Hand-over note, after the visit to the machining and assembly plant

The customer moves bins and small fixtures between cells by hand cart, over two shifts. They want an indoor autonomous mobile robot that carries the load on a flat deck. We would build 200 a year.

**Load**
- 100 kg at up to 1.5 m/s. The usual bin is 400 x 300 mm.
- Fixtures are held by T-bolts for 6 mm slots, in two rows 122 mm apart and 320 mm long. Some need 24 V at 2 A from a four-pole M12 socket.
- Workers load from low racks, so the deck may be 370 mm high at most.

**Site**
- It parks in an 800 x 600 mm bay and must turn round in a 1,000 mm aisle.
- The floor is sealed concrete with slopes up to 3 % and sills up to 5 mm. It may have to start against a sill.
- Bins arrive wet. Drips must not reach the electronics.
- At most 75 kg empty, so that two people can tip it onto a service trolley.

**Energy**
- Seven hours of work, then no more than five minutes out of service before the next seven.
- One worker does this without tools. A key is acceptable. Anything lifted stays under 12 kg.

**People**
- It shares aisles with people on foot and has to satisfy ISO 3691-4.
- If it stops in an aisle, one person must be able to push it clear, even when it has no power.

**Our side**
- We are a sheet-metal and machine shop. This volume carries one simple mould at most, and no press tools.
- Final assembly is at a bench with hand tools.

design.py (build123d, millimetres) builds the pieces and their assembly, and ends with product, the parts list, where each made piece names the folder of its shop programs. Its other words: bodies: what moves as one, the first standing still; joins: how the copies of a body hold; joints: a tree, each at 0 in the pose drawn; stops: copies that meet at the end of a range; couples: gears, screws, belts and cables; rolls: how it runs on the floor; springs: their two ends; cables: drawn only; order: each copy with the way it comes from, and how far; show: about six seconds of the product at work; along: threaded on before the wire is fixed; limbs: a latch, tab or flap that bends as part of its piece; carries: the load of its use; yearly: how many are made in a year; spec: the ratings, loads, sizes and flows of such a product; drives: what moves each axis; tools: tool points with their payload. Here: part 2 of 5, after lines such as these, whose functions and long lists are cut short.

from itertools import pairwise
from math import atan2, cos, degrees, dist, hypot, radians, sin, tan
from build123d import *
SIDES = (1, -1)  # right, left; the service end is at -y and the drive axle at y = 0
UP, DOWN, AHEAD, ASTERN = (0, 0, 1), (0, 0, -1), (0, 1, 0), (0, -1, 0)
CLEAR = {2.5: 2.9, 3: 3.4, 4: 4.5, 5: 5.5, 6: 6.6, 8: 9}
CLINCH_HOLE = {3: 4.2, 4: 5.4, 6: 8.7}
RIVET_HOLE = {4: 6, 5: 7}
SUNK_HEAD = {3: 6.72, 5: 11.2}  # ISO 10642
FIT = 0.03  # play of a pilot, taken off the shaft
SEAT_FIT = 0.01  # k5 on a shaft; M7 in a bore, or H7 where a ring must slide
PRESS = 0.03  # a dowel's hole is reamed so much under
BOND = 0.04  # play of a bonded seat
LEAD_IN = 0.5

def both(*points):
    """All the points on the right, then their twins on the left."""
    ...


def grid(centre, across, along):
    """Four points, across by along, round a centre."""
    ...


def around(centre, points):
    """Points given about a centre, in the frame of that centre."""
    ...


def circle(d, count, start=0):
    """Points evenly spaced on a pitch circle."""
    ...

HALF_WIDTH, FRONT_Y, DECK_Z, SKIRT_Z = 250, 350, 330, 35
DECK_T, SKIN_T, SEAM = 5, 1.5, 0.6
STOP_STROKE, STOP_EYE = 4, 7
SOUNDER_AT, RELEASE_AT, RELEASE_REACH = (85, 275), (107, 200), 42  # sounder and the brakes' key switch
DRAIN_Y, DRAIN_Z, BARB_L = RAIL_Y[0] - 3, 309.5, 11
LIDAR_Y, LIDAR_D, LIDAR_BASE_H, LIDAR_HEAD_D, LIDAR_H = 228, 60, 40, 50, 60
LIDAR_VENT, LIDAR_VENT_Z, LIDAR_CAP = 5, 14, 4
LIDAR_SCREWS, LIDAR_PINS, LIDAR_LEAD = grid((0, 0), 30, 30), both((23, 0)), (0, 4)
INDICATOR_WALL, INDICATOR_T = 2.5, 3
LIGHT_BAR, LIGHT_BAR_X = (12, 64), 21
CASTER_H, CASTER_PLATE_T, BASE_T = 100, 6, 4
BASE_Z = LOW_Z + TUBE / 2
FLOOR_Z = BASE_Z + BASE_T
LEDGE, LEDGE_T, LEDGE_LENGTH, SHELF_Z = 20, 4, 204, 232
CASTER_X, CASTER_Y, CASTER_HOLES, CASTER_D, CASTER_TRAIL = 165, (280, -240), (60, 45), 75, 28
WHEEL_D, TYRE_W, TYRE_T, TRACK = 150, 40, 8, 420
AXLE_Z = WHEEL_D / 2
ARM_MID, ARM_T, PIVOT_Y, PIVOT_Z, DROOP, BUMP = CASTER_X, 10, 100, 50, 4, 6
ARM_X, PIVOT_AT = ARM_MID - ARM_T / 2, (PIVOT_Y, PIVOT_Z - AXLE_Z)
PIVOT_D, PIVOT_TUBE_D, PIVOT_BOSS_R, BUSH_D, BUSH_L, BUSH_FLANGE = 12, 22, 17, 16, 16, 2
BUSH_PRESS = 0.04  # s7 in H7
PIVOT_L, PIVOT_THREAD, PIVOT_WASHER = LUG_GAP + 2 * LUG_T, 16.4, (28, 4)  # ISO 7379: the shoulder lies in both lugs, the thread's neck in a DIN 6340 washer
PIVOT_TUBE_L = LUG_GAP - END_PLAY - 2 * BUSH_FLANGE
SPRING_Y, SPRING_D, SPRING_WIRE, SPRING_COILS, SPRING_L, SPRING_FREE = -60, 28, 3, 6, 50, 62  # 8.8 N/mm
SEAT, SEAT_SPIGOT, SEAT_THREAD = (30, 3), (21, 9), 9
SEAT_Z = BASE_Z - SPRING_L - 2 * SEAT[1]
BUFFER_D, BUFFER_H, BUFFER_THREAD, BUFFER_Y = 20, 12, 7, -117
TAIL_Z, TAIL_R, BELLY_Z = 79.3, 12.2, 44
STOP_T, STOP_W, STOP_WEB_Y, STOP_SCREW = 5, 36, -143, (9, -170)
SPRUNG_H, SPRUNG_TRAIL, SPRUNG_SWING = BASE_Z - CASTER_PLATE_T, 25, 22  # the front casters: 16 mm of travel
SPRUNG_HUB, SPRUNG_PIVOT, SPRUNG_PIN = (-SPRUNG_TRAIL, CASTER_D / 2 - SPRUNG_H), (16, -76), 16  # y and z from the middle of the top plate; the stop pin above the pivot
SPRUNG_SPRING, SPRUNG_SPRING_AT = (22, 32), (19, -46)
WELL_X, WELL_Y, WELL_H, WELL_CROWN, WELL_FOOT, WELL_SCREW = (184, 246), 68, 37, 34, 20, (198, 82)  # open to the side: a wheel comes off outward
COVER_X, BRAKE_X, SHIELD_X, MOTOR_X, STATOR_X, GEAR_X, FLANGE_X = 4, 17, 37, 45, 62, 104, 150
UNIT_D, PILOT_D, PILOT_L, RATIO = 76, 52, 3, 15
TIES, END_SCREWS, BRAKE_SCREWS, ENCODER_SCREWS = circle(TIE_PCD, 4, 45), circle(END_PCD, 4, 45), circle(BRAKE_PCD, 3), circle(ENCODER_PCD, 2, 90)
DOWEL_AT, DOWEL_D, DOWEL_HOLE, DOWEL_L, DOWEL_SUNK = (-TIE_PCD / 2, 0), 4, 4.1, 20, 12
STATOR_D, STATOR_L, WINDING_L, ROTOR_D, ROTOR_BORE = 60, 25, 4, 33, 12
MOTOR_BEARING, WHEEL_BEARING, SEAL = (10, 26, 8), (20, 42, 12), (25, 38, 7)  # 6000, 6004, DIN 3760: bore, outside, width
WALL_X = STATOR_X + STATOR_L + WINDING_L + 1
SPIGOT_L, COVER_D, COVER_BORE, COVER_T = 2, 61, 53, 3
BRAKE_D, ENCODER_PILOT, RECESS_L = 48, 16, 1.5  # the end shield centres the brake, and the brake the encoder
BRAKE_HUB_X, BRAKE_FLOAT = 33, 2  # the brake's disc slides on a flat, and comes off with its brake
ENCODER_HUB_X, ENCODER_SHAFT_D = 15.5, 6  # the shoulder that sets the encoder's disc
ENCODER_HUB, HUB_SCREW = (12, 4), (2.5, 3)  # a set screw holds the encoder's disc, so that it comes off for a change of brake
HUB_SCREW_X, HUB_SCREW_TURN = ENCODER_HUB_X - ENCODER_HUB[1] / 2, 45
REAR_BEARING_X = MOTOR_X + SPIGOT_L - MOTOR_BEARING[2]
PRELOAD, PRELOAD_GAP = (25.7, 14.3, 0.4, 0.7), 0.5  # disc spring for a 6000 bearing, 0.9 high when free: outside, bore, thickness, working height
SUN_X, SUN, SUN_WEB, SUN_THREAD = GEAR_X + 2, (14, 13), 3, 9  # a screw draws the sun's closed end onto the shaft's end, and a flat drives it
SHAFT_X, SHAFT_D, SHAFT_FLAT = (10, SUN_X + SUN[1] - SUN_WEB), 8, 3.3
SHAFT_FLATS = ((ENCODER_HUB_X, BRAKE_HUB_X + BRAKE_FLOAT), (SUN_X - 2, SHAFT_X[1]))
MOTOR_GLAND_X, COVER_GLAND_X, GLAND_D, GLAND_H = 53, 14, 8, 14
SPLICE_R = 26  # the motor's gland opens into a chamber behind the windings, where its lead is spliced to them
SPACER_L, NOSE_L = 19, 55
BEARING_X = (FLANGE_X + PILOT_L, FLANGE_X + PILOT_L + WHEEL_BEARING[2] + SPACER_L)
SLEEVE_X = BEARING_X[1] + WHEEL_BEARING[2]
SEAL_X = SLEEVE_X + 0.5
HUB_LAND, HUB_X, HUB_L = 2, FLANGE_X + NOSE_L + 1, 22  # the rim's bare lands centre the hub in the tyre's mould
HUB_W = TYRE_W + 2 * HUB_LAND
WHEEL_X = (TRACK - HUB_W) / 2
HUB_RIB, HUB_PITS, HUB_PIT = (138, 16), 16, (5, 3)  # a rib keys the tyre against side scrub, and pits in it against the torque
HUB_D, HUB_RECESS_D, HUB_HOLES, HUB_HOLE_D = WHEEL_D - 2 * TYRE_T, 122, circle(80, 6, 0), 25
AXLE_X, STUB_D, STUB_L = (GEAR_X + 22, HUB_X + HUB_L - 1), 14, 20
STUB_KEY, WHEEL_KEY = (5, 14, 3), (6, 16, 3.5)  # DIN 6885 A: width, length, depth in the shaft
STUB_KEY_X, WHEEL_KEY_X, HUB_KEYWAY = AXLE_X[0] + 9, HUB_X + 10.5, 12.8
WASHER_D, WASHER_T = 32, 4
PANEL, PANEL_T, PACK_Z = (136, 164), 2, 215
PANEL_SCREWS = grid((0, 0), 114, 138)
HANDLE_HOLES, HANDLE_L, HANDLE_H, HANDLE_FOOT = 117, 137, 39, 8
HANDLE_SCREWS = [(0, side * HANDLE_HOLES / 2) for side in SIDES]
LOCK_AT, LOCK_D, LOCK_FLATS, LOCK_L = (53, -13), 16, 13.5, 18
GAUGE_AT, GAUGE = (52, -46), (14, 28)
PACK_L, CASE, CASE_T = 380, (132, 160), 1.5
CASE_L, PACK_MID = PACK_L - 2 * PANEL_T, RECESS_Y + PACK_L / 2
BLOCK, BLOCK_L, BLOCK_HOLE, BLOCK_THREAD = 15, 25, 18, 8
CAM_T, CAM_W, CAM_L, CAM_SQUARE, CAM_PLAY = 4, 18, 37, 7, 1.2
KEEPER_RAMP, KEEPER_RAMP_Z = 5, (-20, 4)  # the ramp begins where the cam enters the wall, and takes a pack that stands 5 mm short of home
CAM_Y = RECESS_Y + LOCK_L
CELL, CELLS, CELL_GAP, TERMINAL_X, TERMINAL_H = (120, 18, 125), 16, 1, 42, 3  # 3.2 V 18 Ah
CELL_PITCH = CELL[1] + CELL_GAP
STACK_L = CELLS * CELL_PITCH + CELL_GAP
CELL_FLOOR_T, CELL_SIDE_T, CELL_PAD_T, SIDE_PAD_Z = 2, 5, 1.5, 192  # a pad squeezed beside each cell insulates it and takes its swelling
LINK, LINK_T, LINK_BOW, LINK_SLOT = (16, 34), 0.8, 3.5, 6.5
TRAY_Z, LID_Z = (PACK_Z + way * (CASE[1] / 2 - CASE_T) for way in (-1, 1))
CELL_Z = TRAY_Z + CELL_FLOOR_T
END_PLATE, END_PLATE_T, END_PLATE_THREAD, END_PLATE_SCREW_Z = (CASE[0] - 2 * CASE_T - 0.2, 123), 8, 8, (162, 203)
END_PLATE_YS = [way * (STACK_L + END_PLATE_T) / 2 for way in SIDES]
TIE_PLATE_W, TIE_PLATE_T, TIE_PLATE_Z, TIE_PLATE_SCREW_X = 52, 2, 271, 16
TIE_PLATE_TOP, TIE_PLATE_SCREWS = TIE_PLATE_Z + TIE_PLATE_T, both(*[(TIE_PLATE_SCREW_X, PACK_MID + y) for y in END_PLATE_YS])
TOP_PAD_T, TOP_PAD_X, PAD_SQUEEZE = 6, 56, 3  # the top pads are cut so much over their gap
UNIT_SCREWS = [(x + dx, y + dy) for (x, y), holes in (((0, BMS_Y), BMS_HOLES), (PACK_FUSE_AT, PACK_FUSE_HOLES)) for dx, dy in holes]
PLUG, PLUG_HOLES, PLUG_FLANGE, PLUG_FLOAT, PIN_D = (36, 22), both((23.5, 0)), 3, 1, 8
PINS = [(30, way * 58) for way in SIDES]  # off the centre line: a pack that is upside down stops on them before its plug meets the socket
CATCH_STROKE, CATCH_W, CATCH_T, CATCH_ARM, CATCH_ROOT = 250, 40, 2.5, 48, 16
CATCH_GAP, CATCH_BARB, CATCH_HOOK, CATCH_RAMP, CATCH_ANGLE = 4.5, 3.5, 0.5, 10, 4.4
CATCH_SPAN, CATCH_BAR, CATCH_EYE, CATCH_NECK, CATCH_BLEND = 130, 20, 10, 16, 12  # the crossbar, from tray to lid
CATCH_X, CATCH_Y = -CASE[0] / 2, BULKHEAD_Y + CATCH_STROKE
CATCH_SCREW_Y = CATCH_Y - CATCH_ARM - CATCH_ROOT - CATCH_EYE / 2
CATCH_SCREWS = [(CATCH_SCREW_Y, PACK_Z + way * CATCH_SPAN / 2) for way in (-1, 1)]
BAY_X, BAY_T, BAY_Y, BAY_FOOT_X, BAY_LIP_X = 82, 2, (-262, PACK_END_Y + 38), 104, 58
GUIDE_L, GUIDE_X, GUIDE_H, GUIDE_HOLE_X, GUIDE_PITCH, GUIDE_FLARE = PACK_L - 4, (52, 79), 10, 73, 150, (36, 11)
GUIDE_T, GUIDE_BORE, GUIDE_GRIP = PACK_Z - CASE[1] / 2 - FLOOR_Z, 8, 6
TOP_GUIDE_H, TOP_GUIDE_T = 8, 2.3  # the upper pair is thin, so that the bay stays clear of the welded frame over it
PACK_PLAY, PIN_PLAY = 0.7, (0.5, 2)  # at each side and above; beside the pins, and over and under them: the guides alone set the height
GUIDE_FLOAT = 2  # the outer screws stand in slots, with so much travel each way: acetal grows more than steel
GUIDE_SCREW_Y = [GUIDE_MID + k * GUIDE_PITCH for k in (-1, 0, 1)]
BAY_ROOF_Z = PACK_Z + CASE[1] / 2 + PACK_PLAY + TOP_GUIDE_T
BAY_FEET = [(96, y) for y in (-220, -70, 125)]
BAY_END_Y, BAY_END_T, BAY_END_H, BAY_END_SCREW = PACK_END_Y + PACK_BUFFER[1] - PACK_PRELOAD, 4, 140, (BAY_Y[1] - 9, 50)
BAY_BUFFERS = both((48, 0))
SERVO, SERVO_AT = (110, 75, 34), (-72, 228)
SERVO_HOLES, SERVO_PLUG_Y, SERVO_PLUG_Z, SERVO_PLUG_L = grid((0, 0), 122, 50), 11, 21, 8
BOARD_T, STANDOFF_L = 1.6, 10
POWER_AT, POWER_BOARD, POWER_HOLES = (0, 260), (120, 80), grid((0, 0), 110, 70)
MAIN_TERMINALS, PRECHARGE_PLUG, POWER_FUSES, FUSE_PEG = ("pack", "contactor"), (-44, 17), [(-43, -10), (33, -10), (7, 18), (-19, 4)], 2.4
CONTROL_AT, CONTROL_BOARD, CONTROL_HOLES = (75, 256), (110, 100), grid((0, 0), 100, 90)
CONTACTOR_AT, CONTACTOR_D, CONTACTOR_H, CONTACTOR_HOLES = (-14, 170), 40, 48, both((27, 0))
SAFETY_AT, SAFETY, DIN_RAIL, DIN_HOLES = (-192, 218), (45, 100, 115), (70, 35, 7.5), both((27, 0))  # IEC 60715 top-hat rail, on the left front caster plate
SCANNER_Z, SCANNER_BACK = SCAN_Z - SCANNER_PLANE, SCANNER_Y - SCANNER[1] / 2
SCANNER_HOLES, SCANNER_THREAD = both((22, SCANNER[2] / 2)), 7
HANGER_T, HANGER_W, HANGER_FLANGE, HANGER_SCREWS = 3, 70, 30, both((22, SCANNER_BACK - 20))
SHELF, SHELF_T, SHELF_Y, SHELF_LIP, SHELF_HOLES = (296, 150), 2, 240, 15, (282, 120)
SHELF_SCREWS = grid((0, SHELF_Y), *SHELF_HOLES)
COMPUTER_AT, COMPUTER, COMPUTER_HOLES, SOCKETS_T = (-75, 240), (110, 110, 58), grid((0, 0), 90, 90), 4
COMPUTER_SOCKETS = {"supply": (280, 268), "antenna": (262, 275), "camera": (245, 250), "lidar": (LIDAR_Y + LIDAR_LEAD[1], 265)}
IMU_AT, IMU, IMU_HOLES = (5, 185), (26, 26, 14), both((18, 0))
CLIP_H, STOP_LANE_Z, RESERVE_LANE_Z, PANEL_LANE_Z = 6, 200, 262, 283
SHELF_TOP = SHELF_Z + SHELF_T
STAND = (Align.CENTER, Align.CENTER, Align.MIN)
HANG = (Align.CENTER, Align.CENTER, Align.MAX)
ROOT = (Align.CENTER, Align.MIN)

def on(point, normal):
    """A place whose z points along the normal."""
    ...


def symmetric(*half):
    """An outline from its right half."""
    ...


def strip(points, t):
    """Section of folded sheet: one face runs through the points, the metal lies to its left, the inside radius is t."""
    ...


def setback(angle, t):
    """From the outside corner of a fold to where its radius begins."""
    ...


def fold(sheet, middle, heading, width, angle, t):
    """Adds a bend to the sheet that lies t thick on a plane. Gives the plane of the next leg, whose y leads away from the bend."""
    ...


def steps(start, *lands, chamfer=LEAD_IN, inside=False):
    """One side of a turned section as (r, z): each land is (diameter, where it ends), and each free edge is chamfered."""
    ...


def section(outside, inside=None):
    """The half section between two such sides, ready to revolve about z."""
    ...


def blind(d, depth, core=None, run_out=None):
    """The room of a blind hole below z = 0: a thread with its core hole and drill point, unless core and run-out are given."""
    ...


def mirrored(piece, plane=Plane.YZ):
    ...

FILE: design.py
# ---- Suspension
def make_swing_arm():
    """About the axle. Behind it the back dips under the spring, and the tail lies between the buffers."""
    dip, top, under = SPRING_Y - SEAT[0] / 2 - 6, TAIL_Z + TAIL_R, TAIL_Z - TAIL_R
    back = [(PIVOT_Y, PIVOT_Z + 12), (0, AXLE_Z + 32), (0, SEAT_Z), (dip, SEAT_Z), (dip - 12, top), (BUFFER_Y, top)]
    belly = [(BUFFER_Y, under), (BUFFER_Y + 14, under), (dip, BELLY_Z), (PIVOT_Y, BELLY_Z - 4)]
    with BuildPart() as arm:
        with BuildSketch() as outline:
            Polygon(*around((0, -AXLE_Z), back + belly), align=None)
            for centre, r in (((0, 0), UNIT_D / 2), (PIVOT_AT, PIVOT_BOSS_R), ((BUFFER_Y, TAIL_Z - AXLE_Z), TAIL_R)):
                with Locations(centre):
                    Circle(r)
            for corner in around((0, -AXLE_Z), [(-UNIT_D / 2, SEAT_Z), *back[3:5], *belly[1:3]]):
                fillet(outline.vertices().sort_by_distance((*corner, 0))[0], 6)
        extrude(amount=ARM_T)
        Hole(PILOT_D / 2)
        with Locations(PIVOT_AT):
            Hole(PIVOT_TUBE_D / 2)
        with Locations(*TIES):
            Hole(CLEAR[5] / 2)
        with Locations(DOWEL_AT):
            Hole(DOWEL_HOLE / 2)
        with Locations(on((SPRING_Y, SEAT_Z - AXLE_Z, ARM_T / 2), AHEAD)):
            add(blind(5, SEAT_THREAD), mode=Mode.SUBTRACT)
    return arm.part


def make_coil_spring():
    return plain((SPRING_D, SPRING_L), bore=SPRING_D - 2 * SPRING_WIRE)


def make_spring_seat():
    """One on the arm and one under the base plate; the spigot keeps the spring's end."""
    with BuildPart() as seat:
        revolve(section(steps(0, SEAT, SEAT_SPIGOT), steps(0, (CLEAR[5], SEAT_SPIGOT[1]), chamfer=0)), Axis.Z)
    return seat.part


def make_pivot_tube():
    half = PIVOT_TUBE_L / 2
    with BuildPart() as sleeve:
        revolve(section(steps(-half, (PIVOT_TUBE_D - 0.1, half)), steps(-half, (BUSH_D, half), inside=True)), Axis.Z)
    return sleeve.part


def make_stop_bracket():
    """About the lower buffer's axis, with y astern; it hangs from a rear caster plate."""
    web, high, screw = BUFFER_Y - STOP_WEB_Y, CASTER_H - SKIRT_Z - STOP_T, BUFFER_Y - STOP_SCREW[1]
    with BuildPart() as bracket:
        extrude(Plane.YZ * strip([(-12, 0), (web, 0), (web, high), (screw + 10, high)], STOP_T), STOP_W / 2, both=True)
        with Locations((0, 0), *both((STOP_SCREW[0], screw))):
            Hole(CLEAR[6] / 2)
    return bracket.part


def make_wheel_cover():
    """Closed on its inner side."""
    t, top = SKIN_T, Plane((0, 0, WELL_H), x_dir=(1, 0, 0), z_dir=DOWN)
    wide, crown, side = WELL_X[1] - WELL_X[0], WELL_CROWN - setback(45, t), WELL_H - setback(90, t) - SEAM
    with BuildPart() as cover:
        with BuildSketch(top):
            Rectangle(wide, 2 * crown)
        extrude(amount=t)
        slant = (WELL_H - t) / sin(radians(45)) - 1.5 * setback(45, t)
        for way in SIDES:
            ramp = fold(top, (0, way * crown), way * 90, wide, 45, t)
            with BuildSketch(ramp):
                Rectangle(wide, slant, align=ROOT)
            extrude(amount=t)
            with BuildSketch(fold(ramp, (0, slant), 90, wide, -45, t)):
                Rectangle(wide, WELL_FOOT, align=ROOT)
            extrude(amount=t)
        with BuildSketch(fold(top, (-wide / 2, 0), 180, 2 * crown, 90, t)):
            Polygon(*symmetric((crown, 0), (crown + side, side)), align=None)
        extrude(amount=t)
        with Locations(*[(WELL_SCREW[0] - sum(WELL_X) / 2, way * WELL_SCREW[1]) for way in SIDES]):
            Hole(CLEAR[4] / 2)
    return cover.part


# ---- Drive unit: z points out along the axle
def make_bearing_housing():
    """Seal, bearings and spacers go in from the flange; the reducer's spigot holds the outer rings."""
    outside = steps(0, (UNIT_D, ARM_X - FLANGE_X), (PILOT_D - FIT, NOSE_L))
    inside = steps(0, (WHEEL_BEARING[1] - SEAT_FIT, SLEEVE_X - FLANGE_X), (SEAL[1], SEAL_X + SEAL[2] - FLANGE_X), (32, NOSE_L), inside=True)
    with BuildPart() as housing:
        revolve(section(outside, inside), Axis.Z)
        with Locations(*TIES):
            Hole(CLEAR[5] / 2)
        with Locations(DOWEL_AT):
            Hole((DOWEL_D - PRESS) / 2)
    return housing.part


def ring(outer, bore, length, chamfer=0.3):
    with BuildPart() as piece:
        revolve(section(steps(0, (outer, length), chamfer=chamfer), steps(0, (bore, length), chamfer=chamfer, inside=True)), Axis.Z)
    return piece.part


def make_outer_spacer():
    return ring(WHEEL_BEARING[1] - 0.2, 37, SPACER_L)


def make_inner_spacer():
    return ring(SEAL[0], WHEEL_BEARING[0] + 0.2, SPACER_L)


def make_seal_sleeve():
    return ring(SEAL[0], WHEEL_BEARING[0] + 0.1, HUB_X - SLEEVE_X, LEAD_IN)


def make_end_washer():
    return ring(WASHER_D, CLEAR[8], WASHER_T)


AXLE_KEYSEATS = [(STUB_KEY_X - AXLE_X[0], STUB_D, STUB_KEY), (WHEEL_KEY_X - AXLE_X[0], WHEEL_BEARING[0], WHEEL_KEY)]
AXLE_THREAD = 18


def make_axle():
    z, bore = AXLE_X[0], WHEEL_BEARING[0]
    with BuildPart() as axle:
        revolve(section(steps(0, (STUB_D + SEAT_FIT, STUB_L), (SEAL[0], BEARING_X[0] - z), (bore + SEAT_FIT, SLEEVE_X - z), (bore - FIT, AXLE_X[1] - z))), Axis.Z)
        for middle, d, (wide, long, deep) in AXLE_KEYSEATS:
            with BuildSketch(Plane((0, d / 2 - deep, middle), x_dir=UP, z_dir=AHEAD)):
                SlotOverall(long, wide)
            extrude(amount=wide, mode=Mode.SUBTRACT)
        with Locations((0, 0, AXLE_X[1] - z)):
            add(blind(8, AXLE_THREAD), mode=Mode.SUBTRACT)
    return axle.part


HUB_PIT_MOUTHS = [on((x, y, HUB_W / 2), (x, y, 0)) for x, y in circle(HUB_RIB[0], HUB_PITS, 180 / HUB_PITS)]


def make_wheel_hub():
    web, flank = HUB_X - WHEEL_X, (HUB_W - HUB_RIB[1]) / 2
    outside = steps(0, (HUB_D, flank), (HUB_RIB[0], HUB_W - flank), (HUB_D, HUB_W))
    with BuildPart() as hub:
        revolve(section(outside, steps(0, (HUB_RECESS_D, web), (WHEEL_BEARING[0], web + HUB_L), (HUB_RECESS_D, HUB_W), inside=True)), Axis.Z)
        with BuildSketch():
            Rectangle(HUB_KEYWAY, WHEEL_KEY[0], align=(Align.MIN, Align.CENTER))
        extrude(amount=HUB_W, mode=Mode.SUBTRACT)
        with Locations(*HUB_HOLES):
            Hole(HUB_HOLE_D / 2)
        with Locations(*HUB_PIT_MOUTHS):
            add(blind(HUB_PIT[0], HUB_PIT[1] - 1, HUB_PIT[0], 1), mode=Mode.SUBTRACT)
    return hub.part


def make_tyre():
    """Crowned from the parting at mid-width; it takes the shape of the hub's rib and pits."""
    low, high = HUB_LAND, HUB_LAND + TYRE_W
    with BuildPart() as tyre:
        with BuildSketch(Plane.XZ) as half:
            with BuildLine():
                tread = ThreePointArc((WHEEL_D / 2 - 1.5, low), (WHEEL_D / 2, HUB_W / 2), (WHEEL_D / 2 - 1.5, high))
                Polyline(tread @ 1, (HUB_D / 2, high), (HUB_D / 2, low), tread @ 0)
            make_face()
            fillet(half.vertices().group_by(Axis.X)[-1], 2)
        revolve(axis=Axis.Z)
        with Locations((0, 0, HUB_W / 2)):
            Cylinder(HUB_D / 2, HUB_PIT[0] + 2)
            Cylinder(HUB_RIB[0] / 2 - HUB_PIT[1] - 0.3 * HUB_PIT[0] - 0.5, HUB_W, mode=Mode.SUBTRACT)
        add(make_wheel_hub(), mode=Mode.SUBTRACT)
    return tyre.part


TIE_THREAD, END_THREAD = 11, 11


def make_motor_housing():
    z, long = MOTOR_X, GEAR_X - MOTOR_X
    outside = steps(0, (UNIT_D, long), (PILOT_D - FIT, long + PILOT_L - 0.5))
    inside = steps(0, (STATOR_D + BOND, STATOR_X + STATOR_L - z), (STATOR_D - 3, WALL_X - z), (MOTOR_BEARING[1] - SEAT_FIT, WALL_X + MOTOR_BEARING[2] - z), (22, long + PILOT_L - 0.5), inside=True)
    with BuildPart() as housing:
        revolve(section(outside, inside), Axis.Z)
        with Locations(*[(x, y, long) for x, y in TIES]):
            add(blind(5, TIE_THREAD), mode=Mode.SUBTRACT)
        with Locations((*DOWEL_AT, long)):
            add(blind(DOWEL_D - PRESS, DOWEL_SUNK, DOWEL_D - 0.2, 0.5), mode=Mode.SUBTRACT)
        with Locations(*[on(p, DOWN) for p in END_SCREWS]):
            add(blind(3, END_THREAD), mode=Mode.SUBTRACT)
        with Locations(on((-UNIT_D / 2, 0, MOTOR_GLAND_X - z), (-1, 0, 0))):
            Hole(GLAND_D / 2, 10)
    return housing.part


def make_end_shield():
    long, start = MOTOR_X - SHIELD_X, -SPIGOT_L - RECESS_L
    outside = steps(start, (COVER_BORE - 0.1, 0), (UNIT_D, long), (STATOR_D, long + SPIGOT_L))
    inside = steps(start, (BRAKE_D, -SPIGOT_L), (13, REAR_BEARING_X - PRELOAD_GAP - SHIELD_X), (MOTOR_BEARING[1] + SEAT_FIT, long + SPIGOT_L), inside=True)
    with BuildPart() as shield:
        revolve(section(outside, inside), Axis.Z)
        with Locations(*END_SCREWS):
            Hole(CLEAR[3] / 2)
        with Locations(*BRAKE_SCREWS):
            Hole(3 / 2)
    return shield.part


def make_motor_cover():
    long = SHIELD_X - COVER_X
    with BuildPart() as cover:
        revolve(section(steps(0, (COVER_D, long - COVER_T), (UNIT_D, long)), steps(0, (0, COVER_T), (COVER_BORE, long), chamfer=0, inside=True)), Axis.Z)
        with Locations(*END_SCREWS):
            Hole(CLEAR[3] / 2)
        with Locations(on((-COVER_D / 2, 0, COVER_GLAND_X - COVER_X), (-1, 0, 0))):
            Hole(GLAND_D / 2, 6)
    return cover.part


def make_rotor_shaft():
    z, (seat, _, wide) = SHAFT_X[0], MOTOR_BEARING
    with BuildPart() as shaft:
        revolve(section(steps(0, (ENCODER_SHAFT_D - FIT, ENCODER_HUB_X - z), (SHAFT_D - BOND, REAR_BEARING_X - z), (seat + SEAT_FIT, REAR_BEARING_X + wide - z),
                              (ROTOR_BORE - BOND, STATOR_X + STATOR_L - z), (15, WALL_X - z), (seat + SEAT_FIT, WALL_X + wide - z), (SHAFT_D - BOND, SHAFT_X[1] - z), chamfer=0.3)), Axis.Z)
        for start, end in SHAFT_FLATS:
            with Locations((0, SHAFT_FLAT, start - z)):
                Box(SHAFT_D, SHAFT_D, end - start, align=(Align.CENTER, Align.MIN, Align.MIN), mode=Mode.SUBTRACT)
        with Locations((0, 0, SHAFT_X[1] - z)):
            add(blind(3, SUN_THREAD), mode=Mode.SUBTRACT)
    return shaft.part


# ---- Pack
def lock_section(play=0):
    """The double-D of a 16 mm cam lock."""
    with BuildSketch() as hole:
        Circle((LOCK_D + play) / 2)
        Rectangle(LOCK_FLATS + play, 2 * LOCK_D, mode=Mode.INTERSECT)
    return hole.sketch


def make_pack_panel():
    with BuildPart() as panel:
        with BuildSketch():
            RectangleRounded(*PANEL, 2)
            with Locations(LOCK_AT):
                add(lock_section(0.3), mode=Mode.SUBTRACT)
        extrude(amount=-PANEL_T)
        for points, d in ((PANEL_SCREWS, CLEAR[4]), (HANDLE_SCREWS, CLINCH_HOLE[6]), ([GAUGE_AT], 6)):
            with Locations(*points):
                Hole(d / 2)
    return panel.part


def make_pack_end():
    with BuildPart() as end:
        with BuildSketch():
            RectangleRounded(*CASE, 3)
            RectangleRounded(PLUG[0] + 0.6, PLUG[1] + 0.6, 2, mode=Mode.SUBTRACT)
            with Locations(*[(-x, y) for x, y in PINS]):
                SlotOverall(PIN_D + 2 * PIN_PLAY[1], PIN_D + 2 * PIN_PLAY[0], rotation=90, mode=Mode.SUBTRACT)
        extrude(amount=-PANEL_T)
        for points, d in ((PANEL_SCREWS, CLEAR[4]), (PLUG_HOLES, CLINCH_HOLE[3])):
            with Locations(*points):
                Hole(d / 2)
    return end.part


CASE_SCREWS = [(way * (CASE_L / 2 - BLOCK_HOLE), PANEL_SCREWS[0][1]) for way in SIDES]


def case_half(tray):
    half, high = CASE[0] / 2, CASE[1] / 2
    with BuildPart() as shell:
        extrude(Plane.XZ * strip(symmetric((-half, -SEAM), (-half, -high)), CASE_T), CASE_L / 2, both=True)
        with Locations(*[on((0, y, -z), (1, 0, 0)) for y, z in CASE_SCREWS]):
            Hole(CLEAR[4] / 2, CASE[0])
        if tray:
            with Locations((half, CAM_Y + CAM_T / 2 - PACK_MID, 0)):
                Box(4 * CASE_T, CAM_T + 3, CAM_L + 2 - LOCK_AT[1], align=HANG, mode=Mode.SUBTRACT)  # the lock's cam swings out here
            with Locations(*[on((0, y, z - PACK_Z), (1, 0, 0)) for y in END_PLATE_YS for z in END_PLATE_SCREW_Z]):
                Hole(CLEAR[4] / 2, CASE[0])
        with Locations(on((CATCH_X, (CATCH_SCREW_Y - PACK_MID) * (1 if tray else -1), -CATCH_SPAN / 2), (-1, 0, 0))):  # the lid lies turned over
            Hole(CLINCH_HOLE[3] / 2, 2 * CASE_T)
    return shell.part


def make_pack_tray():
    return case_half(True)


def make_pack_lid():
    return case_half(False)


def make_corner_block():  # ties a half of the case to an end
    with BuildPart() as block:
        Box(BLOCK_L, BLOCK, BLOCK, align=(Align.MIN, Align.CENTER, Align.CENTER))
        with Locations(on((0, 0, 0), (-1, 0, 0))):
            add(blind(4, BLOCK_THREAD), mode=Mode.SUBTRACT)
        with Locations(on((BLOCK_HOLE, 0, 0), AHEAD)):
            Hole(4 / 2)
    return block.part


def make_cam():
    with BuildPart() as cam:
        with BuildSketch():
            with Locations(((CAM_L - CAM_W / 2) / 2, 0)):
                SlotOverall(CAM_L + CAM_W / 2, CAM_W)
            Rectangle(CAM_SQUARE + 0.2, CAM_SQUARE + 0.2, mode=Mode.SUBTRACT)
        extrude(amount=-CAM_T)
    return cam.part


def flat_pad(size, t, holes=(), d=CLEAR[4]):
    with BuildPart() as pad:
        with BuildSketch():
            RectangleRounded(*size, 3)
            for hole in holes:
                with Locations(hole):
                    Circle(d / 2, mode=Mode.SUBTRACT)
        extrude(amount=t)
    return pad.part


def make_catch():
    """Its barb stops the pack at the bulkhead, two thirds out, and its tapered crossbar springs to take the jolt. The hand that goes under the pack presses the arm in with its thumb."""
    back, root = CATCH_GAP + CATCH_T, -CATCH_ARM - CATCH_ROOT
    with BuildPart() as catch:
        with BuildSketch(Plane((CATCH_X, CATCH_Y, PACK_Z), x_dir=(-1, 0, 0), z_dir=DOWN)) as plan:
            Polygon((0, root - CATCH_BAR), (back - 2, root - CATCH_BAR), (back, root - CATCH_BAR + 2), (back, CATCH_HOOK), (back + CATCH_BARB, 0), (back + CATCH_BARB, 1), (back, CATCH_RAMP),
                    (CATCH_GAP, CATCH_RAMP), (CATCH_GAP, -CATCH_ARM), (0, -CATCH_ARM), align=None)
            fillet(plan.vertices().sort_by_distance((CATCH_GAP, -CATCH_ARM, 0))[0], 2)
        extrude(amount=CATCH_SPAN, both=True)
        with BuildSketch(Plane((CATCH_X, CATCH_Y, PACK_Z), x_dir=UP, z_dir=(-1, 0, 0))) as outline:
            Polygon(*symmetric((CATCH_NECK / 2, root - CATCH_BAR), (CATCH_SPAN / 2, root - CATCH_EYE / 2), (CATCH_SPAN / 2, root), (CATCH_NECK / 2, root),
                               (CATCH_W / 2, 0), (CATCH_W / 2, CATCH_RAMP)), align=None)
            fillet(outline.vertices().sort_by_distance((0, root, 0))[:2], CATCH_BLEND)
            with Locations(*both((CATCH_SPAN / 2, root - CATCH_EYE / 2))):
                Circle(CATCH_EYE / 2)
        extrude(amount=back + CATCH_BARB, mode=Mode.INTERSECT)
        with Locations(*[on((CATCH_X - back, y, z), (-1, 0, 0)) for y, z in CATCH_SCREWS]):
            CounterBoreHole(CLEAR[3] / 2, 6.4 / 2, CATCH_T)
    return catch.part


def make_end_plate():
    """Holds the stack between the tray's sides and the tie plate; its shoulders stay under the poles."""
    half, high, crown = END_PLATE[0] / 2, END_PLATE[1], TIE_PLATE_Z - TRAY_Z
    with BuildPart() as plate:
        with BuildSketch() as blank:
            Polygon(*symmetric((half, 0), (half, high), (TIE_PLATE_W / 2, high), (TIE_PLATE_W / 2, crown)), align=None)
            fillet(blank.vertices(), 3)
        extrude(amount=END_PLATE_T / 2, both=True)
        with Locations(*[on((s * half, z - TRAY_Z, 0), (s, 0, 0)) for s in SIDES for z in END_PLATE_SCREW_Z], *[on((s * TIE_PLATE_SCREW_X, crown, 0), AHEAD) for s in SIDES]):
            add(blind(4, END_PLATE_THREAD), mode=Mode.SUBTRACT)
    return plate.part


def make_tie_plate():
    """Ties the end plates at the top and carries management unit and fuse, so that the lid comes off free of wires."""
    with BuildPart() as plate:
        add(flat_pad((TIE_PLATE_W, STACK_L + 2 * END_PLATE_T + 4), TIE_PLATE_T, around((0, -PACK_MID), TIE_PLATE_SCREWS)))
        with Locations(*around((0, -PACK_MID), UNIT_SCREWS)):
            Hole(CLEAR[3] / 2)
    return plate.part


def make_cell_link():
    """Its bow gives when the cells breathe, and its slots take up their scatter."""
    with BuildPart() as link:
        extrude(Plane.YZ * strip([(-LINK[1] / 2, 0), (-LINK_BOW, 0), (0, LINK_BOW), (LINK_BOW, 0), (LINK[1] / 2, 0)], LINK_T), LINK[0] / 2, both=True)
        with BuildSketch():
            with Locations(*[(0, way * CELL_PITCH / 2) for way in SIDES]):
                SlotOverall(LINK_SLOT, CLEAR[4], rotation=90)
        extrude(amount=LINK_T, mode=Mode.SUBTRACT)
    return link.part


def make_floor_pad():
    return flat_pad((CELL[0], STACK_L - 2 * CELL_GAP), CELL_FLOOR_T)


def make_side_pad():
    return flat_pad((STACK_L - 2 * CELL_GAP, 40), CELL_SIDE_T)


def make_top_pad():
    return flat_pad((STACK_L - 2 * CELL_GAP, LID_Z - CELL_Z - CELL[2] + PAD_SQUEEZE), TOP_PAD_T)


def make_cell_pad():
    return flat_pad((CELL[0] - 2, CELL[2] - 2), CELL_PAD_T)


# ---- Bay and shelf
GUIDE_CHEEK = CASE[0] / 2 + PACK_PLAY - GUIDE_HOLE_X
GUIDE_REBATE = [(GUIDE_CHEEK + flare, way * (GUIDE_L / 2 - inset)) for way, order in ((-1, 1), (1, -1)) for inset, flare in ((0, GUIDE_FLARE[1]), (GUIDE_FLARE[0], 0))[::order]]


def guide_bar(high, floor):
    """About its middle screw, which alone places it lengthwise; the cheek flares and the ends slope to lead the pack in."""
    inner, outer = (x - GUIDE_HOLE_X for x in GUIDE_X)
    with BuildPart() as guide:
        with BuildSketch(Plane.YZ.offset(inner)):
            Trapezoid(GUIDE_L, high, 45, align=ROOT)
        extrude(amount=outer - inner)
        with BuildSketch(Plane.XY.offset(floor)):
            Polygon(*GUIDE_REBATE, (inner, GUIDE_L / 2), (inner, -GUIDE_L / 2), align=None)
        extrude(amount=high, mode=Mode.SUBTRACT)
        with Locations((0, 0, high)):
            CounterBoreHole(CLEAR[4] / 2, GUIDE_BORE / 2, high - GUIDE_GRIP)
        for width, depth in ((GUIDE_BORE, high - GUIDE_GRIP), (CLEAR[4], high)):
            with BuildSketch(Plane.XY.offset(high)):
                with Locations(*[(0, way * GUIDE_PITCH) for way in SIDES]):
                    SlotCenterToCenter(2 * GUIDE_FLOAT, width, rotation=90)
            extrude(amount=-depth, mode=Mode.SUBTRACT)
    return guide.part


def make_guide():
    return guide_bar(GUIDE_H, GUIDE_T)


def make_top_guide():
    return guide_bar(TOP_GUIDE_H, TOP_GUIDE_T)


def make_right_bay_wall():
    """z = 0 on the base plate, x = 0 on its inner face."""
    roof = BAY_ROOF_Z - FLOOR_Z
    with BuildPart() as side:
        extrude(Plane.XZ.offset(-BAY_Y[1]) * strip([(BAY_LIP_X - BAY_X, roof), (0, roof), (0, 0), (BAY_FOOT_X - BAY_X, 0)], BAY_T), BAY_Y[1] - BAY_Y[0], dir=ASTERN)
        with BuildSketch(Plane.YZ.shift_origin((0, 0, -FLOOR_Z))):
            keeper = [(0, 14), (0, KEEPER_RAMP_Z[1]), (-KEEPER_RAMP, KEEPER_RAMP_Z[0]), (-KEEPER_RAMP, -30), (CAM_T + CAM_PLAY, -30), (CAM_T + CAM_PLAY, 14)]  # its ramp draws the pack home as the cam rises
            Polygon(*around((CAM_Y, PACK_Z + LOCK_AT[1]), keeper), align=None)
            with Locations((-190, PACK_Z), (60, PACK_Z)):
                RectangleRounded(70, 110, 15)
            with Locations(*around(SERVO_AT, SERVO_HOLES)):
                Circle(CLINCH_HOLE[4] / 2)
            with Locations(*[(BAY_END_SCREW[0], PACK_Z + way * BAY_END_SCREW[1]) for way in SIDES]):
                Circle(CLEAR[4] / 2)
        extrude(amount=BAY_T, mode=Mode.SUBTRACT)
        with Locations(*around((-BAY_X, 0), BAY_FEET)):
            Hole(CLEAR[4] / 2, BAY_T)
        with Locations(*[(GUIDE_HOLE_X - BAY_X, y, roof) for y in GUIDE_SCREW_Y]):
            Hole(CLINCH_HOLE[4] / 2, BAY_T)
    return side.part


def make_left_bay_wall():
    return mirrored(make_right_bay_wall())


def make_bay_end():
    deep = BAY_Y[1] - BAY_END_Y
    with BuildPart() as end:
        extrude(Plane.XZ * strip(symmetric((BAY_X, -deep), (BAY_X, 0)), BAY_END_T), BAY_END_H / 2, both=True)
        with BuildSketch():
            RectangleRounded(PLUG[0] + 2 * PLUG_FLOAT, PLUG[1] + 2 * PLUG_FLOAT, 2)  # the socket floats in it, on its shoulder screws
        extrude(amount=-BAY_END_T, mode=Mode.SUBTRACT)
        for points, d in ((PINS + BAY_BUFFERS, CLEAR[4]), (PLUG_HOLES, 3)):
            with Locations(*points):
                Hole(d / 2)
        with Locations(*[on((0, way * BAY_END_SCREW[1], BAY_END_Y - BAY_END_SCREW[0]), (1, 0, 0)) for way in SIDES]):
            Hole(4 / 2, 2 * BAY_X)
    return end.part


PIN_L, PIN_TAPER, PIN_COLLAR, PIN_THREAD = 36, 10, (12, 10), 7  # the collars stop a pack that is slammed in, before its plug bottoms


def make_guide_pin():
    with BuildPart() as pin:
        revolve(section([*steps(0, PIN_COLLAR), (PIN_D / 2, PIN_COLLAR[1]), (PIN_D / 2, PIN_L - PIN_TAPER), (PIN_D / 4, PIN_L)]), Axis.Z)
        with Locations(on((0, 0, 0), DOWN)):
            add(blind(4, PIN_THREAD), mode=Mode.SUBTRACT)
    return pin.part

def make_shelf():
    wide, deep = SHELF[0] - 2 * LEDGE, SHELF[1] - 2 * setback(90, SHELF_T)
    with BuildPart() as shelf:
        with BuildSketch():
            RectangleRounded(SHELF[0], deep, 4)
        extrude(amount=SHELF_T)
        for way in SIDES:
            with BuildSketch(fold(Plane.XY, (0, way * deep / 2), way * 90, wide, -90, SHELF_T)):
                Rectangle(wide, SHELF_LIP - setback(90, SHELF_T), align=ROOT)
            extrude(amount=SHELF_T)
        for points, d in ((SHELF_SCREWS + around(COMPUTER_AT, COMPUTER_HOLES), CLEAR[4]), (around(CONTROL_AT, CONTROL_HOLES) + around(IMU_AT, IMU_HOLES), CLINCH_HOLE[3])):
            with Locations(*around((0, -SHELF_Y), points)):
                Hole(d / 2)
    return shelf.part


def make_scanner_hanger():
    """y = 0 on the scanner's back, z = 0 under its foot."""
    high = BASE_Z - SCANNER_Z
    with BuildPart() as hanger:
        extrude(Plane.YZ * strip([(0, 0), (0, high), (-HANGER_FLANGE, high)], HANGER_T), HANGER_W / 2, both=True)
        with Locations(*around((0, -SCANNER_BACK), HANGER_SCREWS), *[on((x, 0, z), AHEAD) for x, z in SCANNER_HOLES]):
            Hole(CLEAR[4] / 2)
    return hanger.part


def bare_board(size, holes):
    with BuildPart() as board:
        with BuildSketch():
            RectangleRounded(*size, 3)
        extrude(amount=BOARD_T)
        with Locations(*holes):
            Hole(3.2 / 2)
    return board.part


def make_power_board():
    with BuildPart() as board:
        add(bare_board(POWER_BOARD, POWER_HOLES))
        with Locations(*POWER_FUSES):
            Hole(FUSE_PEG / 2)
    return board.part


def make_control_board():
    return bare_board(CONTROL_BOARD, CONTROL_HOLES)


# ---- Standard parts
KEY_FLATS = {2.5: 2, 3: 2, 4: 2.5, 5: 3, 6: 4, 8: 6}


def headed(d, length, head, top):
    with BuildPart() as screw:
        revolve(section([(0.4 * d, -length), (d / 2, 0.12 * d - length), *head]), Axis.Z)
        with BuildSketch(Plane.XY.offset(top)):
            RegularPolygon(KEY_FLATS[d] / 2, 6, major_radius=False)
        extrude(amount=-0.4 * d, mode=Mode.SUBTRACT)
    return screw.part


def make_cap_screw(d, length):
    r = {2.5: 4.5, 3: 5.5, 4: 7, 5: 8.5, 6: 10, 8: 13}[d] / 2
    return headed(d, length, [(d / 2, 0), (r, 0), (r, 0.9 * d), (0.9 * r, d)], d)


def make_set_screw(d, length):
    with BuildPart() as screw:
        revolve(section([(0.38 * d, -length), (d / 2, 0.12 * d - length), (d / 2, 0)]), Axis.Z)
        with BuildSketch():
            RegularPolygon(d / 4, 6, major_radius=False)
        extrude(amount=-0.4 * length, mode=Mode.SUBTRACT)
    return screw.part


def make_button_screw(d, length):
    r, high = 0.95 * d, 0.55 * d
    return headed(d, length, [(d / 2, 0), (r, 0), (r, 0.15 * high), (0.9 * r, 0.4 * high), (0.42 * r, high)], high)


def make_sunk_screw(d, length):
    return headed(d, length, [(d / 2, (d - SUNK_HEAD[d]) / 2), (SUNK_HEAD[d] / 2, 0)], 0)


def make_nut(d, flats, high, collar=0):
    with BuildPart() as nut:
        with BuildSketch():
            RegularPolygon(flats / 2, 6, major_radius=False)
        extrude(amount=high)
        if collar:
            Cylinder(0.46 * flats, high + collar, align=STAND)
        Hole(d / 2)
    return nut.part


def plain(*lands, start=0, bore=0):
    """Plain round lands along z, each (diameter, where it ends)."""
    with BuildPart() as piece:
        revolve(section(steps(start, *lands, chamfer=0), steps(start, (bore, lands[-1][1]), chamfer=0)), Axis.Z)
    return piece.part


def make_clinch_nut(d):
    return plain((CLINCH_HOLE[d], 0), {3: (6.3, 1.5), 4: (7.9, 2), 6: (11, 4)}[d], start=-0.9, bore=d)


def make_rivet_nut(d):
    return plain((RIVET_HOLE[d], 0), start=-2.5 * d, bore=d)


def make_pin(d, length):
    with BuildPart() as pin:
        revolve(section(steps(0, (d, length), chamfer=d / 10)), Axis.Z)
    return pin.part


def make_key(size):
    with BuildPart() as key:
        with BuildSketch(Plane((0, 0, 0), x_dir=UP, z_dir=AHEAD)):
            SlotOverall(size[1], size[0])
        extrude(amount=size[0])
    return key.part


def make_bearing_ring(size, outer):
    bore, outside, wide = size
    race = bore + 0.32 * (outside - bore)
    return plain((outside, wide), bore=race + 0.6) if outer else plain((race, wide), bore=bore)


def make_preload_spring():
    """At its working height, to which the bearings' undersize and play open the gap: the inner edge lies on the end shield, the rim presses the bearing's outer ring."""
    outside, bore, t, high = PRELOAD
    with BuildPart() as disc:
        revolve(section([(outside / 2, high - t), (outside / 2, high)], [(bore / 2, 0), (bore / 2, t)]), Axis.Z)
    return disc.part


def make_pivot_screw():  # ISO 7379
    with BuildPart() as screw:
        revolve(section(steps(-PIVOT_L - PIVOT_THREAD, (10, -PIVOT_L), (PIVOT_D - FIT, 0), (18, 9))), Axis.Z)
        with BuildSketch(Plane.XY.offset(9)):
            RegularPolygon(3, 6, major_radius=False)
        extrude(amount=-5, mode=Mode.SUBTRACT)
    return screw.part


def make_bush():
    with BuildPart() as bush:
        start = BUSH_FLANGE - BUSH_L
        revolve(section(steps(start, (BUSH_D + BUSH_PRESS, 0), (PIVOT_TUBE_D, BUSH_FLANGE)), steps(start, (PIVOT_D + FIT, BUSH_FLANGE), inside=True)), Axis.Z)
    return bush.part


def make_slot_nut():
    """For slot 6; z = 0 on the rail's face."""
    with BuildPart() as nut:
        with BuildSketch(Plane.YZ):
            Polygon(*symmetric((2.9, -0.3), (2.9, -1.8), (5.2, -1.8), (5.2, -3.3), (2.9, -5.6)), align=None)
        extrude(amount=8, both=True)
        Hole(5 / 2)
    return nut.part


def make_buffer(d, high, screw, deep):
    with BuildPart() as buffer:
        Cylinder(d / 2, high, align=STAND)
        Hole(screw / 2, deep)
    return buffer.part


def make_hose_barb():
    with BuildPart() as barb:
        with BuildSketch():
            RegularPolygon(3.5, 6, major_radius=False)
        extrude(amount=3)
        revolve(section([(2.5, -4), (2.5, 3), (1.6, 3), (1.6, BARB_L - 3), (2, BARB_L - 3), (1.6, BARB_L)]), Axis.Z)
        Hole(2.5 / 2)
    return barb.part


def make_cable_clip():
    with BuildPart() as clip:
        Box(19, 19, 1.5, align=STAND)
        Box(6, 7, CLIP_H + 3.5, align=STAND)
        with Locations(on((0, 0, CLIP_H), (1, 0, 0))):
            Hole(4.2 / 2)
    return clip.part


def make_grommet(hole, t, bore):
    return plain((hole + 1.2, 0), (hole, t), (hole + 4, t + 1.5), start=-1.5, bore=bore)


def make_gland():
    with BuildPart() as gland:
        with BuildSketch():
            RegularPolygon(5.5, 6, major_radius=False)
        extrude(amount=4)
        revolve(section([(GLAND_D / 2, -5), (GLAND_D / 2, 0), (5.4, 0), (5.4, GLAND_H - 3), (3.8, GLAND_H)]), Axis.Z)
        Hole(5.2 / 2)
    return gland.part


# ---- Bought drive parts
def make_stator():
    with BuildPart() as stator:
        Cylinder(STATOR_D / 2, STATOR_L, align=STAND)
        with BuildSketch(Plane.XY.offset(-WINDING_L)):
            with PolarLocations(22.5, 12):
                RectangleRounded(9, 8.5, 2.5)  # twelve tooth coils
        extrude(amount=STATOR_L + 2 * WINDING_L)
        Hole(ROTOR_D / 2 + 0.5)
        with Locations((-SPLICE_R, 0, -WINDING_L)):
            Box(7, 8, STATOR_X - WINDING_L - MOTOR_GLAND_X + 4, align=(Align.MIN, Align.CENTER, Align.MAX))  # the lead's sleeved splice
    return stator.part


def shaft_section():
    with BuildSketch() as flat:
        Circle(SHAFT_D / 2)
        with Locations((0, SHAFT_FLAT + BOND / 2)):
            Rectangle(SHAFT_D, SHAFT_D, align=ROOT, mode=Mode.SUBTRACT)
    return flat.sketch


def make_brake_disc():
    with BuildPart() as disc:
        add(plain((13, 12), (32, BRAKE_HUB_X - BRAKE_X), start=10.5))
        extrude(shaft_section(), BRAKE_L, mode=Mode.SUBTRACT)
    return disc.part


def make_reducer_sun():
    with BuildPart() as sun:
        add(plain(SUN))
        extrude(shaft_section(), SUN[1] - SUN_WEB, mode=Mode.SUBTRACT)
        with Locations((0, 0, SUN[1])):
            CounterSinkHole(CLEAR[3] / 2, SUNK_HEAD[3] / 2, counter_sink_angle=90)
    return sun.part


def make_reducer_ring():
    long = FLANGE_X - GEAR_X
    inside = steps(0, (PILOT_D, PILOT_L), (18, 6), (54, long - 6), (37, long + PILOT_L), chamfer=0, inside=True)
    with BuildPart() as case:
        revolve(section(steps(0, (UNIT_D, long), (WHEEL_BEARING[1] - FIT, long + PILOT_L)), inside), Axis.Z)
        with Locations(*TIES):
            Hole(CLEAR[5] / 2)
        with Locations((*DOWEL_AT, 0), (*DOWEL_AT, long)):
            Hole(DOWEL_HOLE / 2, 9)
    return case.part


def make_reducer_carrier():
    stub = AXLE_X[0] - GEAR_X
    with BuildPart() as carrier:
        add(plain((50, 20), (23, 34), (50, 39), (28, stub + STUB_L), start=17))
        for pitch, planet, z, start in ((34, 19, 7, 0), (39, 14, 21, 60)):
            with Locations(*[(x, y, z) for x, y in circle(pitch, 3, start)]):
                Cylinder(planet / 2, 9 if start == 0 else 12, align=STAND)
                Cylinder(3, 11 if start == 0 else 14, align=STAND)
        with BuildSketch(Plane.XY.offset(stub - 1)):
            Circle(STUB_D / 2)
            Rectangle(STUB_KEY[0], STUB_D / 2 + 2.3, align=ROOT)
        extrude(amount=STUB_L + 1, mode=Mode.SUBTRACT)
    return carrier.part


BRAKE_L, ENCODER_L = SHIELD_X - SPIGOT_L - BRAKE_X, 9


def make_brake():
    with BuildPart() as brake:
        revolve(section(steps(0, (BRAKE_D - FIT, BRAKE_L)), steps(0, (ENCODER_PILOT, RECESS_L + 0.5), (12, 10), (33, BRAKE_L - 1.5), (14, BRAKE_L), chamfer=0, inside=True)), Axis.Z)
        with Locations(*BRAKE_SCREWS):
            Hole(CLEAR[3] / 2)
        with Locations(*ENCODER_SCREWS):
            Hole(2.5 / 2, 7)
    return brake.part


def make_encoder():
    with BuildPart() as encoder:
        revolve(section(steps(0, (32, ENCODER_L), (ENCODER_PILOT - FIT, ENCODER_L + RECESS_L)), steps(0, (0, 1), (20, ENCODER_L - 1), (10, ENCODER_L + RECESS_L), chamfer=0, inside=True)), Axis.Z)
        with Locations(*[on(p, DOWN) for p in ENCODER_SCREWS]):
            CounterBoreHole(CLEAR[2.5] / 2, 2.5, ENCODER_L - 5)
        with Locations(Rot(0, 0, HUB_SCREW_TURN) * on((16, 0, HUB_SCREW_X - BRAKE_X + ENCODER_L), (1, 0, 0))):
            Hole(CLEAR[2.5] / 2, 8)  # for the key of the hub's set screw
    return encoder.part


def make_encoder_disc():
    across, long = ENCODER_HUB
    with BuildPart() as disc:
        add(plain((19, -long), (across, 0), start=-long - 1, bore=ENCODER_SHAFT_D))
        with Locations(on((across / 2, 0, -long / 2), (1, 0, 0))):
            Hole(HUB_SCREW[0] / 2, across / 2)
    return disc.part


def make_caster_top():
    with BuildPart() as plate:
        with BuildSketch():
            RectangleRounded(CASTER_HOLES[0] + 15, CASTER_HOLES[1] + 15, 6)
            with Locations(*grid((0, 0), *CASTER_HOLES)):
                Circle(CLEAR[6] / 2, mode=Mode.SUBTRACT)
        extrude(amount=-3)
        add(plain((30, -16.1), (12, -9.9), (52, -3), start=-19))
    return plate.part


def make_caster_fork():
    hub = (-CASTER_TRAIL, CASTER_D / 2 - CASTER_H)
    with BuildPart() as fork:
        add(plain((54, -10), start=-16, bore=12.1))
        for side in SIDES:
            with BuildSketch(Plane.YZ.offset(side * 17)):
                Polygon((18, -16), (-19, -16), (hub[0] - 10, hub[1]), (hub[0] + 8, hub[1] - 6), align=None)
                with Locations(hub):
                    Circle(10)
            extrude(amount=1.5, both=True)
        with Locations(on((0, *hub), (1, 0, 0))):
            Cylinder(4, 44)
            add(plain((14, 15.5), start=12.6))
            add(plain((14, -12.6), start=-15.5))
    return fork.part


def make_sprung_fork():
    """Its nose backs the spring, and a slot in each cheek ends the lever's travel both ways."""
    (y, z), (across, long) = SPRUNG_SPRING_AT, SPRUNG_SPRING
    nose = y + long
    with BuildPart() as fork:
        add(plain((54, -10), start=-16, bore=12.1))
        for side in SIDES:
            with BuildSketch(Plane.YZ.offset(side * 20.5)):
                Polygon((-14, -16), *around(SPRUNG_PIVOT, [(-9, 0), (9, -4)]), (nose, z - across / 2 - 2), (nose, z + across / 2 + 2), (14, -16), align=None)
                with Locations(SPRUNG_PIVOT):
                    Circle(10)
                    Circle(8.1 / 2, mode=Mode.SUBTRACT)
                with BuildLine() as sweep:
                    CenterArc(SPRUNG_PIVOT, SPRUNG_PIN, 90, -SPRUNG_SWING)
                SlotArc(sweep.edge(), 6.06, mode=Mode.SUBTRACT)
            extrude(amount=1.5, both=True)
        with Locations((0, nose + 1.5, z)):
            Box(44, 3, across + 4)
    return fork.part


def make_sprung_lever():
    """A bell crank: the wheel on its long arm, the spring ahead of its short one."""
    (y, z), across = SPRUNG_SPRING_AT, SPRUNG_SPRING[0]
    with BuildPart() as lever:
        for side in SIDES:
            with BuildSketch(Plane.YZ.offset(side * 17)):
                SlotCenterPoint((Vector(SPRUNG_HUB) + Vector(SPRUNG_PIVOT)) / 2, SPRUNG_HUB, 18)
                Polygon(SPRUNG_HUB, (y, SPRUNG_PIVOT[1]), (y, z + across / 2), (y - 8, z + across / 2), align=None)
            extrude(amount=1.5, both=True)
            for rise, d in ((0, 8), (SPRUNG_PIN, 6)):
                with Locations(on((side * 15.5, SPRUNG_PIVOT[0], SPRUNG_PIVOT[1] + rise), (side, 0, 0))):
                    Cylinder(d / 2, 7.5, align=STAND)
        with Locations((0, y - 1.5, z)):
            Box(31, 3, across)
        with Locations(on((0, *SPRUNG_HUB), (1, 0, 0))):
            Cylinder(4, 44)
            add(plain((14, 15.5), start=12.6))
            add(plain((14, -12.6), start=-15.5))
    return lever.part


def make_caster_wheel():
    with BuildPart() as wheel:
        Cylinder(CASTER_D / 2, 25)
        fillet(wheel.edges().filter_by(GeomType.CIRCLE), 5)
        Hole(8.1 / 2)
    return wheel.part


# ---- Bought fittings
def make_handle():
    gap = HANDLE_HOLES - 22
    with BuildPart() as handle:
        with BuildSketch(Plane.YZ) as bridge:
            Polygon(*symmetric((HANDLE_L / 2, 0), (HANDLE_L / 2, 13), (gap / 2, HANDLE_H)), align=None)
            fillet(bridge.vertices().group_by(Axis.Y)[-1], 20)
            fillet(bridge.vertices().group_by(Axis.Y)[1], 10)
            with BuildSketch(mode=Mode.SUBTRACT) as grip:
                Trapezoid(gap, HANDLE_H - 13, 75, align=ROOT)
                fillet(grip.vertices().group_by(Axis.Y)[-1], 10)
        extrude(amount=13, both=True)
        with BuildSketch() as plan:
            Polygon(*symmetric((13, -HANDLE_L / 2), (13, -gap / 2), (10, 14 - gap / 2), (10, gap / 2 - 14), (13, gap / 2), (13, HANDLE_L / 2)), align=None)
            fillet(plan.vertices(), 6)
        extrude(amount=HANDLE_H, mode=Mode.INTERSECT)
        with Locations(*[(x, y, HANDLE_H) for x, y in HANDLE_SCREWS]):
            CounterBoreHole(CLEAR[6] / 2, 11 / 2, HANDLE_H - HANDLE_FOOT)
    return handle.part


def lock_sector(r, start, angle, z, high):
    with BuildPart() as sector:
        with Locations(Location((0, 0, z), (0, 0, start))):
            Cylinder(r, high, angle, align=None)
    return sector.part


def make_lock_body():
    with BuildPart() as body:
        extrude(lock_section(), 2 - LOCK_L)
        revolve(section([(10, 0), (10, 1.5), (8.5, 3)]), Axis.Z)
        with Locations((0, 0, 3)):
            CounterBoreHole(11 / 2, 13.2 / 2, 2.1)
        add(lock_sector(7.1, 35, 110, -15, 2.4), mode=Mode.SUBTRACT)  # a quarter turn for the barrel's lug
    return body.part


def make_lock_barrel():
    with BuildPart() as barrel:
        add(plain((13, 1.9 - LOCK_L), (10.9, 1), (13, 3), start=-LOCK_L))
        add(lock_sector(7, 125, 20, -14.8, 2))
        with Locations((0, 0, -LOCK_L)):
            Box(CAM_SQUARE, CAM_SQUARE, CAM_T - 0.1, align=HANG)
            Hole(4 / 2, 8)
        with Locations((0, 0, 3)):
            Box(1.6, 8, 6, align=HANG, mode=Mode.SUBTRACT)
    return barrel.part


STOP_REACH, START_REACH, LAMP_REACH = 42, 32, 25


def make_stop_body():
    with BuildPart() as body:
        revolve(section(steps(-STOP_REACH, (22, 0), (30, 14), chamfer=1), steps(-STOP_REACH, (0, 0), (18, STOP_STROKE + 6), (14, 14), chamfer=0)), Axis.Z)
    return body.part


def make_stop_head():
    with BuildPart() as head:
        with BuildSketch(Plane.XZ):
            with BuildLine():
                stem = Polyline((0, 37), (0, STOP_STROKE), (8.95, STOP_STROKE), (8.95, STOP_STROKE + 6), (6.95, STOP_STROKE + 6), (6.95, 19), (13, 19), (20, 26), (20, 31))
                RadiusArc(stem @ 1, stem @ 0, -37)
            make_face()
        revolve(axis=Axis.Z)
        with Locations((0, 0, 37)):
            Hole(STOP_EYE / 2, 1)  # the eye that shows whether it is latched
    return head.part


def make_start_button():
    with BuildPart() as button:
        revolve(section([(9.5, -START_REACH), (9.5, 0), (11, 0), (11, 1), (10, 2), (7.5, 2), (7.5, 1.2), (7, 1.2), (7, 2.2)]), Axis.Z)
    return button.part


def make_release_switch():
    """Its barrel lies below the bezel, and only the key turns it."""
    with BuildPart() as switch:
        add(plain((22, 0), (29, 1.5), start=-RELEASE_REACH))
        with Locations((0, 0, 1.5)):
            Hole(16 / 2, 1.5)
            Box(1.6, 8, 12, align=HANG, mode=Mode.SUBTRACT)
    return switch.part


def make_lamp():
    with BuildPart() as lamp:
        revolve(section(steps(-LAMP_REACH, (12, 0), (14, 2)), steps(-LAMP_REACH, (0, -2), (10, 2), chamfer=0)), Axis.Z)
    return lamp.part


def make_lamp_lens():
    with BuildPart() as lens:
        revolve(section([(5, -2), (5, 3), (4, 4.3), (2, 5)]), Axis.Z)
    return lens.part


def make_lidar_base():
    with BuildPart() as base:
        Cylinder(LIDAR_D / 2, LIDAR_BASE_H, align=STAND)
        fillet(base.edges().group_by(Axis.Z)[-1], 3)
        with Locations(*LIDAR_SCREWS):
            Hole(3 / 2, 7)
        with Locations(*LIDAR_PINS):
            Hole(3.1 / 2, 4)
        with Locations(on((0, -LIDAR_D / 2, LIDAR_VENT_Z), ASTERN)):
            Hole(LIDAR_VENT / 2, 2)
    return base.part


def make_lidar_head():
    with BuildPart() as head:
        Cylinder(LIDAR_HEAD_D / 2, LIDAR_H - LIDAR_BASE_H, align=STAND)
        fillet(head.edges().group_by(Axis.Z)[-1], 2)
        cap = LIDAR_H - LIDAR_BASE_H - LIDAR_CAP
        add(plain((LIDAR_HEAD_D + 1, cap), start=cap - SEAM, bore=LIDAR_HEAD_D - 2 * SEAM), mode=Mode.SUBTRACT)  # the seam under its cap
    return head.part


def make_light_bar():
    with BuildPart() as bar:
        Box(LIGHT_BAR[0] + 4, LIGHT_BAR[1] + 4, 6, align=HANG)
        with BuildSketch():
            RectangleRounded(*LIGHT_BAR, 2)
        extrude(amount=INDICATOR_WALL + 0.5)
    return bar.part


def unit(size, holes, d=4, ear=3, margin=5):
    """A bought box that stands on a mounting plate."""
    with BuildPart() as box:
        with BuildSketch():
            RectangleRounded(*size[:2], 2)
        extrude(amount=size[2])
        with BuildSketch():
            RectangleRounded(*[2 * (max(abs(p[k]) for p in holes) + margin + 1) for k in (0, 1)], 3)
            with Locations(*holes):
                Circle(CLEAR[d] / 2, mode=Mode.SUBTRACT)
        extrude(amount=ear)
    return box.part


def finned(body, size, count, deep):
    with BuildPart() as box:
        add(body)
        with Locations((0, 0, size[2])):
            with GridLocations(size[0] / (count + 1), 0, count, 1):
                Box(size[0] / (2 * count), size[1], deep, align=HANG, mode=Mode.SUBTRACT)
    return box.part


def make_servo_drive():
    with BuildPart() as drive:
        add(finned(unit(SERVO, SERVO_HOLES), SERVO, 10, 5))
        with Locations((0, -SERVO[1] / 2, SERVO_PLUG_Z)):
            Box(70, 2 * SERVO_PLUG_L, 14)  # plugs for motor, encoder and brake
        with Locations(*[(0, way * SERVO_PLUG_Y, SERVO_PLUG_Z) for way in SIDES]):
            Box(SERVO[0] + 2 * SERVO_PLUG_L, 16, 14)  # supply and bus, in and out
    return drive.part


def make_computer():
    with BuildPart() as box:
        with BuildSketch():
            RectangleRounded(*COMPUTER[:2], 6)
        extrude(amount=COMPUTER[2])
        with Locations(*COMPUTER_HOLES):
            Hole(4 / 2, 8)
        with Locations(*[(COMPUTER[0] / 2, y - COMPUTER_AT[1], z - SHELF_TOP) for y, z in COMPUTER_SOCKETS.values()]):
            Box(2 * SOCKETS_T, 14, 9)
    return finned(box.part, COMPUTER, 11, 12)


def make_contactor():
    with BuildPart() as contactor:
        add(unit((20, 20, 3), CONTACTOR_HOLES))
        Cylinder(CONTACTOR_D / 2, CONTACTOR_H, align=STAND)
        with Locations((0, CONTACTOR_D / 2, 14)):
            Box(24, 12, 14)  # main terminals
    return contactor.part


def make_din_rail():
    long, wide, high = DIN_RAIL
    with BuildPart() as rail:
        extrude(Plane.YZ * strip(symmetric((-wide / 2, high - 1), (-13.5, high - 1), (-13.5, 0)), 1), long / 2, both=True)
        with Locations(*DIN_HOLES):
            Hole(CLEAR[4] / 2)
    return rail.part


def make_safety_controller():  # z = 0 on the rail's lips
    with BuildPart() as case:
        Box(*SAFETY, align=STAND)
        with BuildSketch(Plane.YZ):
            for way in SIDES:
                Polygon(*[(way * y, z) for y, z in ((17.5, 0), (22, 0), (22, -4), (16, -4), (16, -1), (17.5, -1))], align=None)
        extrude(amount=SAFETY[0] / 2, both=True)
    return case.part
